**Background**

Steel fabricators building frames, gates and machine bases need a flat datum on which parts can be located, clamped and welded, and the set-up repeated. They want a 3D welding table, with the same bore system on its top and all four sides. The maker is a heavy machine shop with its own foundry. Its single portal mill cannot reach back over a ledge. Patterns and welding jigs pay at 400 tables a year; dedicated machines do not.

**Goals**

- Take frames up to 1,800 x 800 mm, with bores left free all round for stops.
- Carry 2,500 kg spread over the top, with the centre sagging less than 0.5 mm.
- Withstand a 1.2 kN sideways push at the top without sliding or loosening.
- Be levelled by one person with a 300 mm spanner, using under 200 N with the full load shared by all the feet.

**Constraints**

- Existing fixtures fix the bores: 28.065 to 28.149 mm diameter, on a 100 mm pitch held to ±0.05 mm. Their locking bolts clamp an even 25 mm wall and need 60 mm of free room behind it.
- Squares with two bores 100 mm apart must mount upright on every side.
- Top flat within 0.1 mm over a square metre; sides square to it within 0.1 mm over their depth.
- Floor space: 2,200 x 1,200 mm at most.
- Working height between 750 and 850 mm at every setting.
- Concrete floors, up to 30 mm out of level between corners and locally sloping up to 2 degrees.
- Complete table under 750 kg, for the users' lifting gear.
- Indoor use amid spatter and grinding dust. Welding current returns through the table to a clamped lead.

# The design

**What the bores decide**

The fixtures settle more of this table than the load does. Every bore needs a 25 mm wall and open space behind it, on five faces. I cannot thin the walls to save weight, and I cannot put a rib wherever stiffness would like one.

A frame of 1,800 x 800 needs a row of bores outside it. On a 100 pitch with the outer bores 50 from the edges, 2,000 x 1,000 gives 20 x 10 bores and puts the centres of the outer row 50 outside the frame all round. It also fits the floor space.

An upright square needs two bores 100 apart vertically, so the aprons carry rows at 50 and 150 below the top. A staggered row at 100 adds positions between them. That makes the apron 200 deep. At 150 deep it would lose the bottom row and roughly half the table's lengthwise stiffness. The total is 376 bores: 200 on top, 59 in each long apron and 29 in each short one.

**Stiff enough, under 750 kg**

I work to 3,000 kg, a fifth above the brief. The legs stand 75 in from the edges, so the long span is 1,850.

A plain slab is the simplest top. As a beam in iron (E = 120 GPa), it needs a thickness of about 75 to hold 0.5 mm at 25 kN. That is 2.0 x 1.0 x 0.075 m x 7,200 kg/m³ = 1,080 kg, far over the limit.

A box open underneath does better. I take a 27 plate, 200 aprons and two lengthwise ribs, which give a second moment of about 1.1 x 10⁸ mm⁴ before the bores are cut. At 30 kN, 5FL³/384EI is about 0.2 mm. Own weight and bending across the table add to that, and I estimate 0.33 mm in all.

The box could be welded from steel plate or cast in iron. Steel is stiffer and tougher, but the locking bolts fix the wall at 25, so that stiffness cannot be turned into thinner walls. Long seams in thick plate would also pull the box out of shape before machining. I choose grey iron GJL-300, with plate, aprons, ribs and leg pads in one casting. The price is a top that can chip under a hammer.

Three ribs run across at the centre and 500 to each side, 170 deep. Two run along at 200 either side of the centreline, 150 deep. All are 14 thick at half depth and lie midway between rows of top bores. They do meet bores in the aprons' middle row, so each rib is cut back to 70 deep at its ends. A bolt there has about 66 free behind the wall.

**Corners that stay open**

Solid corner blocks would be the easy way to carry legs, but they would fill the bores around them. Instead a shelf 25 thick spans each lower corner, with a boss 11 high for the leg's thread. The boss ends level with the lower edge of the bottom bores; any higher and it would stand in the way of their bolts. The M24 thread is then 36 long, 1.5 diameters.

The mill cannot reach over these shelves. Elsewhere I cast the plate 27 and the aprons 28, then machine the backs of 320 bores down to the 25 wall. At the other 56, four sand cores form the 25 directly.

The casting is poured in resin sand with the working face down, so that dross rises away from it. It needs 1 degree of draft, filleted rib roots and 5 to 6 of machining stock. Stress relief comes before the finishing cuts, because a casting that moves afterwards loses its flatness. The portal mill then does pads, backs, faces and bores. Lines 0.8 wide are scribed midway between the top bores to help lay work square by eye. The inside is painted; the outside stays bare and oiled, so the return lead can clamp anywhere.

**Legs on one stud**

A flange with four screws is the usual leg joint. Around an 88.9 pipe it would be about 145 across, reaching within 3 of the apron's outer face, and it would need 16 tapped holes. One central M24 stud per leg needs four.

Each leg is 88.9 x 5 pipe in S235, sawn to 528, with a turned plug welded into each end. The plugs' flanges bring it to 540. The same plug serves top and bottom. A sunk 41 hexagon in its outer face takes a socket, and the whole leg is screwed up against its pad to 200 N m. I estimate 25 to 35 kN of pull in the stud, depending on friction.

If only two feet bear and both are wound out, a 1.5 kN push, a quarter above the brief, gives each of their legs 750 N x 0.615 m = 460 N m at the pad. To tip, it must lift about its rim, 43 from the axis, against at least 25 kN x 43 mm = 1,075 N m.

Full load plus own weight is 36.4 kN, or 9.1 kN a foot. If one foot goes slack, two diagonal feet can carry it all, 18.2 kN each. That is 14 N/mm² in the pipe's 1,318 mm².

Legs are MIG welded in a jig, dressed and powder coated, with threads and seating faces masked.

**Feet for a poor floor**

A disc fixed to its screw would scrub round on the floor, and on a 2 degree slope one edge of a 100 disc would stand 3.5 off. So the M24 stem ends in a ball of radius 25, resting in a loose disc that can tilt 2.5 degrees. One turn moves the corner 3 mm.

The stem is turned from 30 hexagon bar in C45 and zinc plated. At its thread relief and the groove that marks its stroke, both 19.6 across, 18.2 kN gives 60 N/mm². With the foot wound out, the 750 N push adds up to 750 x 75 / 739 = 76 in bending. The total of 136 is under half of normalised C45's yield of about 305. The disc is C45, turned, polished and chrome plated. An M6 screw and a washer under it keep it on when the table is lifted. Studs, lock nuts, screws and washers are bought.

**Putting it together**

Weld and coat the leg, then set its stud in threadlocker, 36 proud. Build each foot: nut onto stem, greased seat, disc, washer, screw. Rest the casting on stands, screw the legs up into it and the feet into the legs. Lower the table, set the level on three feet, bring the fourth to bear and jam the nuts.

**Check against the brief**

- Frame size and floor space: met, at 2,000 x 1,000.
- Bore size and pitch: drawn at 28.1 and 100; to be gauged on the first castings.
- Even 25 wall: met at the 320 machined backs. Missed at the 56 over the leg pads, where the wall may vary by about 2. Before release the cores must leave stock there too, for a cutter that faces the walls back to 25 through the bores; its room close to the corners is still to be proved. The model doesn't have this stock yet: its walls there are still cast directly to 25.
- Room behind the wall: met, 65 or more.
- Upright squares: met on all four sides.
- Sag: estimated at 0.33 mm with 3,000 kg spread evenly; to be tested. The same load on the middle 1,000 x 500 is estimated at 0.52 mm, so compact heavy work should be spread out.
- Side push: met at the leg joints; whether the lock nuts stay tight under repeated pushes is to be tested. Sliding needs a friction coefficient of 0.19 when the table is empty (1.2 / 6.4 kN); to be tested on a dusty floor.
- Flatness and squareness: to be tested after machining and again after levelling.
- Height: met, 780 to 815.
- Uneven floor: met, with 35 of stroke and 2.5 degrees of tilt.
- Spanner force: met by calculation while all the feet share the load. With friction of 0.15, a foot at 9.1 kN takes about 40 N m, or 130 N at 300 mm. Raising one corner alone shifts load onto its diagonal and can double that to about 270 N, so the table is best levelled before it is loaded.
- Mass: met at 657 kg, of which the casting is 624. The 25 aprons and deep ribs make it heavier than a thin-sided table.
- Current return: met through the bare iron.
- Spatter and dust: not shown. The feet's ball seats and threads have no seals; how they turn after use in grinding dust, and how well the oiled top sheds spatter, must be tested before release.

Three weak spots remain in the feet. The stem has no outward stop, so the user must end at 30 out, where 27.8 of full thread is still engaged. Wound further under load it would come out and drop that corner, so a groove one turn wide round its thread marks the limit. With the lock nut run down, the groove starts to show under the leg at 27 out and is clear of it at 30. It warns but doesn't stop the stem, and at 30 out it leaves the jammed lock nut 9 of its 12 on full thread. At the inward end only 7 of the lock nut's 12 sits on full thread. Both points stay open: before release the stem needs a positive stop at 30 out, which isn't in the model yet, and the nut's hold on 7 of thread must be worked out. The discs' two anchor holes lie under the leg, so they can only drop over pins already set in the floor.

design.py (build123d, millimetres) builds the pieces and their assembly, and ends with product, the parts list, where each made piece names the folder of its shop programs. Its other words: bodies: what moves as one, the first standing still; joins: how the copies of a body hold; joints: a tree, each at 0 in the pose drawn; stops: copies that meet at the end of a range; order: each copy with the way it comes from, and how far; show: about six seconds of the product at work; carries: the load of its use; yearly: how many are made in a year; spec: the ratings, loads, sizes and flows of such a product.

FILE: design.py
"""Cast iron 3D welding table, 2000 x 1000, with 28 mm bores on five faces and four levelling feet."""
from itertools import pairwise
from math import cos, radians, sqrt, tan

from build123d import *


# Table top
LENGTH, WIDTH, DEPTH = 2000, 1000, 200
PLATE = 27  # as cast
APRON = 28  # as cast, at half depth
EDGE_BREAK = 1.5  # at 45 degrees on all twelve edges
BORE, PITCH = 28.1, 100  # weld table 28: 28.065 to 28.149
BORE_MOUTH = 31
GRIP = 25  # weld table 28: the wall that a locking bolt clamps on all five faces
BORE_DEPTH = GRIP + 10  # right through
SEAT_D = 40  # the cutter that faces the backs of the bores to the grip
PASS_WIDTH, PASS_CLEAR = 44, 12  # its way along an apron ends this far from a rib's middle
CORNER_ROOM = 180  # no cutter reaches over a leg pad, so the core forms the grip there
LINE_WIDTH, LINE_DEPTH = 0.8, 0.4  # scribed midway between the bores
DRAFT, CORNER_RADIUS, APRON_ROOT = 1, 15, 10
RIB, RIB_TIP = 14, 4  # thickness at half depth and edge radius
CROSS_RIBS = ((-500, 0, 500), 170, 8)  # places, depth, root radius
LONG_RIBS = ((-200, 200), 150, 6)
RIB_END, RIB_RELIEF = 70, 60  # each rib ends above the middle row of bores, for this far behind the apron
RELIEF_SLOPE, RELIEF_RADIUS = 15, 30
PAD, PAD_THICKNESS, PAD_EDGE, PAD_ROOT = 160, 25, 8, 6  # a shelf across each lower corner keeps its bores open
BOSS_D, BOSS_HEIGHT, BOSS_DRAFT, BOSS_ROOT = 54, 11, 10, 5  # makes the pad's thread 1.5 diameters long
PAD_MOUTH = 26

# Legs
LEG_D, LEG_LENGTH, LEG_INSET = 88.9, 540, 75  # pipe DN 80
LEG_WALL, LEG_BREAK = 5, 1
THREAD, THREAD_PITCH = 24, 3  # ISO 261 M24
PLUG_D, PLUG_FLANGE, PLUG_LENGTH = 78, 6, 30  # enters the pipe's raw bore; the pipe butts on the flange
PLUG_HEX, SOCKET_D, SOCKET_DEPTH = 41, 70, 12  # a sunk hexagon: it seats the lock nut, and screws the leg on
STUD_LENGTH = 65  # DIN 976 M24, class 8.8
NUT_HEX, NUT_HEIGHT = 36, 12  # ISO 4035 M24

# Feet, with heights from the floor
FOOT_HEIGHT = 45
DISC_D, DISC_RIM, DISC_BREAK = 100, 6, 1
HUB_BASE_D, HUB_TOP_D, HUB_HEIGHT = 60, 34, 13
ANCHOR_D, ANCHOR_CIRCLE = 11, 80  # they drop over floor pins that are set beforehand
DISC_TURNS = (35, 90, 90, -40)  # each disc turns freely on its stem
BALL_RADIUS, BALL_CENTRE = 25, 34
DISC_HOLE, RECESS_D, RECESS_DEPTH = 15, 28, 8
NECK_D, NECK_END = 12, 7.2  # stands through the disc, so that the disc stays free
HEX, HEX_TOP = 30, 28  # leaves 15 for the spanner between hub and nut
RELIEF_D, RELIEF_WIDTH, STEM_TOP, STEM_CHAMFER = 19.6, 5, 105, 2.2
CENTRE_DEPTH = 3.5  # for the tailstock
SCREW, SCREW_PITCH, SCREW_LENGTH = 6, 1, 12  # ISO 7380 M6
SCREW_TAP_DEPTH, SCREW_DRILL_DEPTH = 13, 17
KEEPER = (6.6, 22, 2)  # ISO 7094 M6: bore, outside, thickness
TRAVEL_OUT, TILT = 30, 2.5  # over one diameter of thread stays engaged
STROKE_MARK = FOOT_HEIGHT + TRAVEL_OUT  # top of a groove one turn wide, clear of the leg when the stroke ends

LEG_TOP = FOOT_HEIGHT + LEG_LENGTH
HEIGHT = LEG_TOP + DEPTH
TUBE_LENGTH = LEG_LENGTH - 2 * PLUG_FLANGE
PAD_THREAD = PAD_THICKNESS + BOSS_HEIGHT
COLUMNS, ROWS = LENGTH // PITCH, WIDTH // PITCH
LEG_X, LEG_Y = LENGTH / 2 - LEG_INSET, WIDTH / 2 - LEG_INSET
CORNERS = [(sx * LEG_X, sy * LEG_Y) for sy in (-1, 1) for sx in (-1, 1)]
# Each apron: a plane at its middle that looks outward, and the bores in its outer rows
APRONS = [(Plane((n[0] * LENGTH / 2, n[1] * WIDTH / 2, -DEPTH / 2), (-n[1], n[0], 0), n), count)
          for n, count in [((0, -1, 0), COLUMNS), ((1, 0, 0), ROWS), ((0, 1, 0), COLUMNS), ((-1, 0, 0), ROWS)]]
# Each field of bores: its plane, columns and rows
FIELDS = [(Plane.XY, COLUMNS, ROWS), *[(apron, *grid) for apron, count in APRONS for grid in [(count, 2), (count - 1, 1)]]]
# The top bores whose backs a cutter reaches
SPOT_FACES = [(bore.position.X, bore.position.Y) for bore in GridLocations(PITCH, PITCH, COLUMNS, ROWS)
              if abs(bore.position.X) < LENGTH / 2 - CORNER_ROOM or abs(bore.position.Y) < WIDTH / 2 - CORNER_ROOM]
ON_BASE = (Align.CENTER, Align.CENTER, Align.MIN)
HANGING = (Align.CENTER, Align.CENTER, Align.MAX)


def ball_height(radius):
    """Height of the ball seat at a distance from its axis."""
    return BALL_CENTRE - sqrt(BALL_RADIUS**2 - radius**2)


def ball_radius(height):
    """Distance of the ball seat from its axis at a height."""
    return sqrt(BALL_RADIUS**2 - (BALL_CENTRE - height) ** 2)


def apron_passes():
    """Where the aprons' backs are faced, as (floor, length): from pad to pad under the rib ends, and higher in each bay."""
    for (apron, count), ribs in zip(APRONS, [CROSS_RIBS[0], LONG_RIBS[0]] * 2):
        end = (count * PITCH + RIB) / 2 - PAD
        for left, right, row in [(-end, end, 0), *[(*bay, PITCH / 2) for bay in pairwise([-end, *ribs, end])]]:
            middle = apron.from_local_coords(((left + right) / 2, row + SEAT_D / 2, -GRIP - PASS_WIDTH / 2))
            yield Plane(middle, apron.x_dir, (0, 0, 1)), right - left - 2 * PASS_CLEAR


def make_rib(span, depth):
    """A rib along X, cut back at both ends so that a locking bolt can open behind the apron."""
    under = (Align.CENTER, Align.MIN)
    with BuildPart() as rib:
        with BuildSketch(Plane.XZ) as side:
            Rectangle(span, RIB_END, rotation=180, align=under)
            with Locations((0, -RIB_END)):
                Trapezoid(span - 2 * (APRON + RIB_RELIEF), depth - RIB_END, 90 - RELIEF_SLOPE, rotation=180, align=under)
            fillet(side.vertices().group_by(Axis.Y)[1].sort_by(Axis.X)[1:-1], RELIEF_RADIUS)
        extrude(amount=RIB / 2, both=True)
        draft(rib.faces().filter_by(Axis.Y), Plane.XY.offset(-DEPTH / 2), -DRAFT)
        flanks = rib.faces().sort_by(SortBy.AREA)[-2:]
        fillet(flanks.edges().filter_by_position(Axis.Z, -depth - 1, -RIB_END + 1), RIB_TIP)
    return rib.part


def make_hollow(stock=0):
    """The room under the plate, between aprons, ribs and leg pads; stock is left on the rim."""
    rim = Plane.XY.offset(-DEPTH - stock)
    wider = (DEPTH / 2 + stock) * tan(radians(DRAFT))
    with BuildPart() as hollow:
        with BuildSketch(rim):
            RectangleRounded(LENGTH - 2 * (APRON - wider), WIDTH - 2 * (APRON - wider), CORNER_RADIUS + wider)
        extrude(amount=DEPTH + stock - PLATE, taper=DRAFT)
        fillet(hollow.edges().group_by(Axis.Z)[-1], APRON_ROOT)
        with BuildPart(mode=Mode.SUBTRACT) as pads:
            with BuildSketch(rim), GridLocations(LENGTH, WIDTH, 2, 2):
                RectangleRounded(2 * (PAD + wider), 2 * (PAD + wider), PAD - LEG_INSET)
            extrude(amount=PAD_THICKNESS + stock, taper=DRAFT)
            fillet(pads.edges().group_by(Axis.Z)[-1], PAD_EDGE)
        fillet(hollow.edges(Select.NEW).filter_by_position(Axis.Z, -DEPTH + 1, 0), PAD_ROOT)
        with BuildPart() as rooms:
            with BuildSketch(Plane.XY.offset(-GRIP)), GridLocations(LENGTH - CORNER_ROOM - GRIP, WIDTH - CORNER_ROOM - GRIP, 2, 2):
                RectangleRounded(CORNER_ROOM - GRIP, CORNER_ROOM - GRIP, PAD_EDGE)
            extrude(amount=GRIP + PAD_THICKNESS - DEPTH)
            fillet(rooms.edges().filter_by(Plane.XY), PAD_ROOT)
        with BuildSketch(Plane.XY.offset(-DEPTH + PAD_THICKNESS)), Locations(*CORNERS):
            Circle(BOSS_D / 2)
        extrude(amount=BOSS_HEIGHT, taper=BOSS_DRAFT, mode=Mode.SUBTRACT)
        fillet(hollow.edges(Select.LAST).group_by(Axis.Z)[0], BOSS_ROOT)
        for turn, span, places, depth, root in [(-90, WIDTH, *CROSS_RIBS), (0, LENGTH, *LONG_RIBS)]:
            with Locations(Rot(Z=turn)), Locations(*[(0, place) for place in places]):
                add(make_rib(span, depth), mode=Mode.SUBTRACT)
            fillet(hollow.edges(Select.NEW), root)
    return hollow.part


def make_table_top():
    hollow = make_hollow()
    with BuildPart() as top:
        Box(LENGTH, WIDTH, DEPTH, align=HANGING)
        for side, size in [(Plane.XY, (LENGTH, WIDTH)), (Plane.XZ, (LENGTH, DEPTH)), (Plane.YZ, (WIDTH, DEPTH))]:
            with BuildSketch(Plane((0, 0, -DEPTH / 2), side.x_dir, side.z_dir)) as outline:
                Rectangle(*size)
                chamfer(outline.vertices(), EDGE_BREAK)
            extrude(amount=LENGTH, both=True, mode=Mode.INTERSECT)
        add(hollow, mode=Mode.SUBTRACT)
        for floor, length in apron_passes():
            with BuildSketch(floor):
                RectangleRounded(length, PASS_WIDTH, SEAT_D / 2)
            extrude(amount=-DEPTH, mode=Mode.SUBTRACT)
        with Locations((0, 0, -GRIP)), Locations(*SPOT_FACES):
            Cylinder(SEAT_D / 2, PLATE, align=HANGING, mode=Mode.SUBTRACT)
        # While the casting lies face down, the legs' threads take lifting eyes
        with Locations(Plane((0, 0, -DEPTH), (1, 0, 0), (0, 0, -1))), Locations(*CORNERS):
            CounterSinkHole(THREAD / 2, PAD_MOUTH / 2, PAD_THREAD, 90)
        for side, count, run in [(Plane.XZ, COLUMNS, WIDTH), (Plane.YZ, ROWS, LENGTH)]:
            with BuildSketch(side):
                with GridLocations(PITCH, 0, count - 1, 1):
                    Polygon((-LINE_WIDTH / 2, 0), (0, -LINE_DEPTH), (LINE_WIDTH / 2, 0), align=None)
            extrude(amount=run / 2, both=True, mode=Mode.SUBTRACT)
        for face, columns, rows in FIELDS:
            with Locations(face), GridLocations(PITCH, PITCH, columns, rows):
                CounterSinkHole(BORE / 2, BORE_MOUTH / 2, BORE_DEPTH, 90)
    return top.part


def make_leg_tube():
    with BuildPart() as tube:
        Cylinder(LEG_D / 2, TUBE_LENGTH, align=ON_BASE)
        Hole(LEG_D / 2 - LEG_WALL)
    return tube.part


def make_leg_plug():
    """Closes either end of a leg; its outer face is at z = 0."""
    with BuildPart() as plug:
        Cylinder(LEG_D / 2, PLUG_FLANGE, align=ON_BASE)
        Cylinder(PLUG_D / 2, PLUG_LENGTH, align=ON_BASE)
        rims = plug.edges().filter_by(GeomType.CIRCLE).group_by(Axis.Z)
        chamfer(rims[0] + rims[-1], LEG_BREAK)
        with BuildSketch():
            Circle(SOCKET_D / 2)
            RegularPolygon(PLUG_HEX / 2, 6, major_radius=False, mode=Mode.SUBTRACT)
        extrude(amount=SOCKET_DEPTH, mode=Mode.SUBTRACT)
        Hole(THREAD / 2)
    return plug.part


def make_stem():
    corner = HEX / 2 / cos(radians(30))
    with BuildPart() as stem:
        with BuildSketch(Plane.XZ):
            with BuildLine():
                ball = RadiusArc((NECK_D / 2, ball_height(NECK_D / 2)), (corner + 1, ball_height(corner + 1)), -BALL_RADIUS)
                Polyline(ball @ 1, (corner + 1, HEX_TOP), (RELIEF_D / 2, HEX_TOP), (RELIEF_D / 2, HEX_TOP + RELIEF_WIDTH),
                         (THREAD / 2, HEX_TOP + RELIEF_WIDTH), (THREAD / 2, STROKE_MARK - THREAD_PITCH),
                         (RELIEF_D / 2, STROKE_MARK - THREAD_PITCH), (RELIEF_D / 2, STROKE_MARK),
                         (THREAD / 2, STROKE_MARK), (THREAD / 2, STEM_TOP - STEM_CHAMFER),
                         (THREAD / 2 - STEM_CHAMFER, STEM_TOP), (0, STEM_TOP), (0, NECK_END), (NECK_D / 2, NECK_END), ball @ 0)
            make_face()
        revolve(axis=Axis.Z)
        with BuildSketch():
            RegularPolygon(HEX / 2, 6, major_radius=False)
        extrude(amount=STEM_TOP, mode=Mode.INTERSECT)
        with Locations((0, 0, NECK_END)):
            Cylinder(SCREW / 2, SCREW_TAP_DEPTH, align=ON_BASE, mode=Mode.SUBTRACT)
            Cylinder((SCREW - SCREW_PITCH) / 2, SCREW_DRILL_DEPTH, align=ON_BASE, mode=Mode.SUBTRACT)
        with Locations((0, 0, STEM_TOP)):
            Cone(0, CENTRE_DEPTH * tan(radians(30)), CENTRE_DEPTH, align=HANGING, mode=Mode.SUBTRACT)
    return stem.part


def make_foot_disc():
    with BuildPart() as disc:
        Cylinder(DISC_D / 2, DISC_RIM, align=ON_BASE)
        chamfer(disc.edges().filter_by(GeomType.CIRCLE), DISC_BREAK)
        with Locations((0, 0, DISC_RIM)):
            Cone(HUB_BASE_D / 2, HUB_TOP_D / 2, HUB_HEIGHT - DISC_RIM, align=ON_BASE)
        with Locations((0, 0, BALL_CENTRE)):
            Sphere(BALL_RADIUS, mode=Mode.SUBTRACT)
        Cylinder(RECESS_D / 2, RECESS_DEPTH, align=ON_BASE, mode=Mode.SUBTRACT)
        Hole(DISC_HOLE / 2)
        with PolarLocations(ANCHOR_CIRCLE / 2, 2):
            Hole(ANCHOR_D / 2)
    return disc.part


def make_leg_stud():
    with BuildPart() as stud:
        Cylinder(THREAD / 2, STUD_LENGTH, align=HANGING)
    return stud.part


def make_lock_nut():
    with BuildPart() as nut:
        Cylinder(NUT_HEX / 2 + 3, NUT_HEIGHT, align=ON_BASE)
        chamfer(nut.edges().filter_by(GeomType.CIRCLE), 2.5)
        with BuildSketch():
            RegularPolygon(NUT_HEX / 2, 6, major_radius=False)
        extrude(amount=NUT_HEIGHT, mode=Mode.INTERSECT)
        Hole(THREAD / 2)
    return nut.part


def make_foot_washer():
    bore, outside, thickness = KEEPER
    with BuildPart() as washer:
        Cylinder(outside / 2, thickness, align=ON_BASE)
        Hole(bore / 2)
    return washer.part


def make_foot_screw():
    head_d, head_height, crown, key = 10.5, 3.3, 2.8, 4
    with BuildPart() as screw:
        Cylinder(head_d / 2, head_height, align=ON_BASE)
        fillet(screw.edges().sort_by(Axis.Z)[-1], crown)
        Cylinder(SCREW / 2, SCREW_LENGTH, align=HANGING)
        with BuildSketch(Plane.XY.offset(head_height)):
            RegularPolygon(key / 2, 6, major_radius=False)
        extrude(amount=-key / 2, mode=Mode.SUBTRACT)
    return screw.part


if __name__ == "__main__":
    tube, plug, stem, disc = make_leg_tube(), make_leg_plug(), make_stem(), make_foot_disc()
    stud, nut, screw, keeper = make_leg_stud(), make_lock_nut(), make_foot_screw(), make_foot_washer()
    UPSIDE_DOWN = (180, 0, 0)
    assembly = Compound(children=[
        Location((0, 0, HEIGHT)) * make_table_top(),  # Table top-1
        *[Location((x, y, FOOT_HEIGHT + PLUG_FLANGE)) * tube for x, y in CORNERS],  # Leg tube
        *[Location((x, y, FOOT_HEIGHT)) * plug for x, y in CORNERS],  # Leg plug
        *[Location((x, y, LEG_TOP), UPSIDE_DOWN) * plug for x, y in CORNERS],  # Leg plug
        *[Location((x, y, LEG_TOP + PAD_THREAD)) * stud for x, y in CORNERS],  # Leg stud
        *[Location((x, y, 0)) * stem for x, y in CORNERS],  # Levelling stem
        *[Location((x, y, FOOT_HEIGHT - NUT_HEIGHT)) * nut for x, y in CORNERS],  # Lock nut
        *[Location((x, y, 0), turn) * disc for (x, y), turn in zip(CORNERS, DISC_TURNS)],  # Foot disc
        *[Location((x, y, NECK_END - KEEPER[2])) * keeper for x, y in CORNERS],  # Foot washer
        *[Location((x, y, NECK_END - KEEPER[2]), UPSIDE_DOWN) * screw for x, y in CORNERS],  # Foot screw
    ])

UP, DOWN = [0, 0, 1], [0, 0, -1]
LEGS = list(enumerate(CORNERS, 1))
PER_MM = 360 / THREAD_PITCH
TURN_IN, TURN_OUT = (FOOT_HEIGHT - NUT_HEIGHT - HEX_TOP) * PER_MM, TRAVEL_OUT * PER_MM
TURN_OFF = (STEM_TOP - HEX_TOP) * PER_MM
RATED_LOAD, POINT_LOAD, SIDE_LOAD = 30000, 10000, 1500  # newtons
LEVELLING_TORQUE = 40  # newton metres, under the rated load


def foot_joints(n, x, y):
    """Stem and nut advance downward on the right-hand thread; the disc swivels on the ball end."""
    screw = {"type": "screw", "at": [x, y, FOOT_HEIGHT], "axis": DOWN, "pitch": THREAD_PITCH}
    return [
        # The working stroke ends at TRAVEL_OUT; there is no stop, and the stem screws right out for shipping
        {"name": f"level {n}", "on": "frame", "moves": f"stem {n}", **screw, "range": [-TURN_IN, TURN_OFF],
         "after": {f"lock {n}": TURN_IN}, "holds_by": [f"Lock nut-{n}", f"Leg plug-{n}"], "comes_out": True},
        # The nut slackens at any height and can run off a loose stem; its range covers the working stroke only
        {"name": f"lock {n}", "on": f"stem {n}", "moves": f"nut {n}", **screw, "range": [-TURN_OUT, TURN_IN],
         "after": {f"level {n}": TURN_OUT}, "holds_by": [f"Lock nut-{n}", f"Leg plug-{n}"]},
        {"name": f"swivel {n}", "type": "ball", "on": f"stem {n}", "moves": f"disc {n}", "at": [x, y, BALL_CENTRE],
         "axis": UP, "range": [-TILT, TILT]},
    ]


def leg_steps(n):
    """Weld and coat the leg, set its stud and build its foot; with the casting on stands, screw both in from below."""
    return [
        {"group": f"leg {n}", "steps": [
            {"put": [f"Leg tube-{n}"]},
            {"put": [f"Leg plug-{n}"], "from": DOWN, "travel": 40},
            {"put": [f"Leg plug-{n + 4}"], "from": UP, "travel": 40},
            {"put": [f"Leg stud-{n}"], "from": UP, "travel": 40}]},
        {"group": f"foot {n}", "steps": [
            {"put": [f"Levelling stem-{n}"]},
            {"put": [f"Lock nut-{n}"], "from": UP, "travel": 80},
            {"put": [f"Foot disc-{n}"], "from": DOWN, "travel": 20},
            {"put": [f"Foot washer-{n}"], "from": DOWN, "travel": 20},
            {"put": [f"Foot screw-{n}"], "from": DOWN, "travel": 25}]},  # tight on the neck, clear of the disc
        {"put": [f"@leg {n}"], "from": DOWN, "travel": 50},  # tightened to 200 N m by a socket on the lower plug
        {"put": [f"@foot {n}"], "from": DOWN, "travel": 70},
    ]


product = {
    "name": "Cast iron 3D welding table",
    "yearly": 400,
    "pieces": {
        "Table top": {"folder": "table_top", "material": "cast iron GJL-300", "finish": "steel", "inside": "dark grey paint",
                      "threads": [{"male": False, "d": THREAD, "pitch": THREAD_PITCH,
                                   "from": [x, y, -DEPTH], "to": [x, y, PAD_THREAD - DEPTH]} for x, y in CORNERS]},
        "Leg tube": {"folder": "leg_tube", "material": "mild steel S235", "finish": "#163a8c paint"},
        "Leg plug": {"folder": "leg_plug", "material": "mild steel S235", "finish": "#163a8c paint",
                     "threads": [{"male": False, "d": THREAD, "pitch": THREAD_PITCH, "from": [0, 0, 0], "to": [0, 0, PLUG_LENGTH]}]},
        "Levelling stem": {"folder": "levelling_stem", "material": "steel C45", "finish": "zinc steel",
                           "threads": [{"male": True, "d": THREAD, "pitch": THREAD_PITCH,
                                        "from": [0, 0, low], "to": [0, 0, high]}
                                       for low, high in [(HEX_TOP + RELIEF_WIDTH, STROKE_MARK - THREAD_PITCH),
                                                         (STROKE_MARK, STEM_TOP)]]},
        "Foot disc": {"folder": "foot_disc", "material": "steel C45", "finish": "chrome"},
        "Leg stud": {"bought": f"ROD M{THREAD}x{STUD_LENGTH}"},
        "Lock nut": {"bought": f"ISO4035 M{THREAD}"},
        "Foot screw": {"bought": f"ISO7380 M{SCREW}x{SCREW_LENGTH}"},
        "Foot washer": {"bought": "extra large washer ISO 7094, 6.6 x 22 x 2", "material": "steel", "finish": "zinc steel", "grams": 5},
    },
    "bodies": {
        "frame": ["Table top-1"],
        **{f"nut {n}": [f"Lock nut-{n}"] for n, _ in LEGS},
        **{f"stem {n}": [f"Levelling stem-{n}", f"Foot washer-{n}", f"Foot screw-{n}"] for n, _ in LEGS},
        **{f"disc {n}": [f"Foot disc-{n}"] for n, _ in LEGS},
    },
    "joins": [
        # MIG butt welds all round, backed by the plug and dressed flush
        *[[f"Leg plug-{n + end}", f"Leg tube-{n}", "weld"] for n, _ in LEGS for end in (0, 4)],
        # The stud is set to length in its thread with high-strength threadlocker
        *[[f"Leg stud-{n}", f"Leg plug-{n + 4}", "glue"] for n, _ in LEGS],
    ],
    "joints": [joint for n, corner in LEGS for joint in foot_joints(n, *corner)],
    "stops": [{"joint": f"level {n}", "at": -TURN_IN, "between": [f"Lock nut-{n}", f"Leg plug-{n}"]} for n, _ in LEGS],
    "order": [{"put": ["Table top-1"]}, *[step for n, _ in LEGS for step in leg_steps(n)]],
    "show": [
        {"move": {"lock 2": TURN_IN}, "seconds": 1},
        {"move": {"level 2": -TURN_IN}, "seconds": 1.2},
        {"move": {"swivel 2.tilt": TILT}, "seconds": 0.4},
        {"move": {"swivel 2.tilt": -TILT}, "seconds": 0.8},
        {"move": {"swivel 2.tilt": 0}, "seconds": 0.4},
        {"move": {"level 2": 0}, "seconds": 1.2},
        {"move": {"lock 2": 0}, "seconds": 1},
    ],
    "carries": [{"on": ["Table top-1"], "newtons": RATED_LOAD}],
    "spec": {
        "size": [LENGTH, WIDTH, HEIGHT],
        "grams": 657000,
        "mates": [["Table top-1", "weld table 28", [PITCH / 2, PITCH / 2, HEIGHT], UP],
                  *[["Table top-1", "weld table 28", list(apron.from_local_coords((PITCH / 2, PITCH / 2)) + (0, 0, HEIGHT)),
                     list(apron.z_dir)] for apron, _ in APRONS]],
        "loads": [{"on": "Table top-1", "newtons": POINT_LOAD, "way": DOWN, "at": [PITCH, 0, HEIGHT]},
                  {"on": "Table top-1", "newtons": SIDE_LOAD, "way": [1, 0, 0], "at": [-LENGTH / 2, 0, HEIGHT - PLATE]},
                  {"joint": "level 1", "newton_metres": LEVELLING_TORQUE}],
    },
}
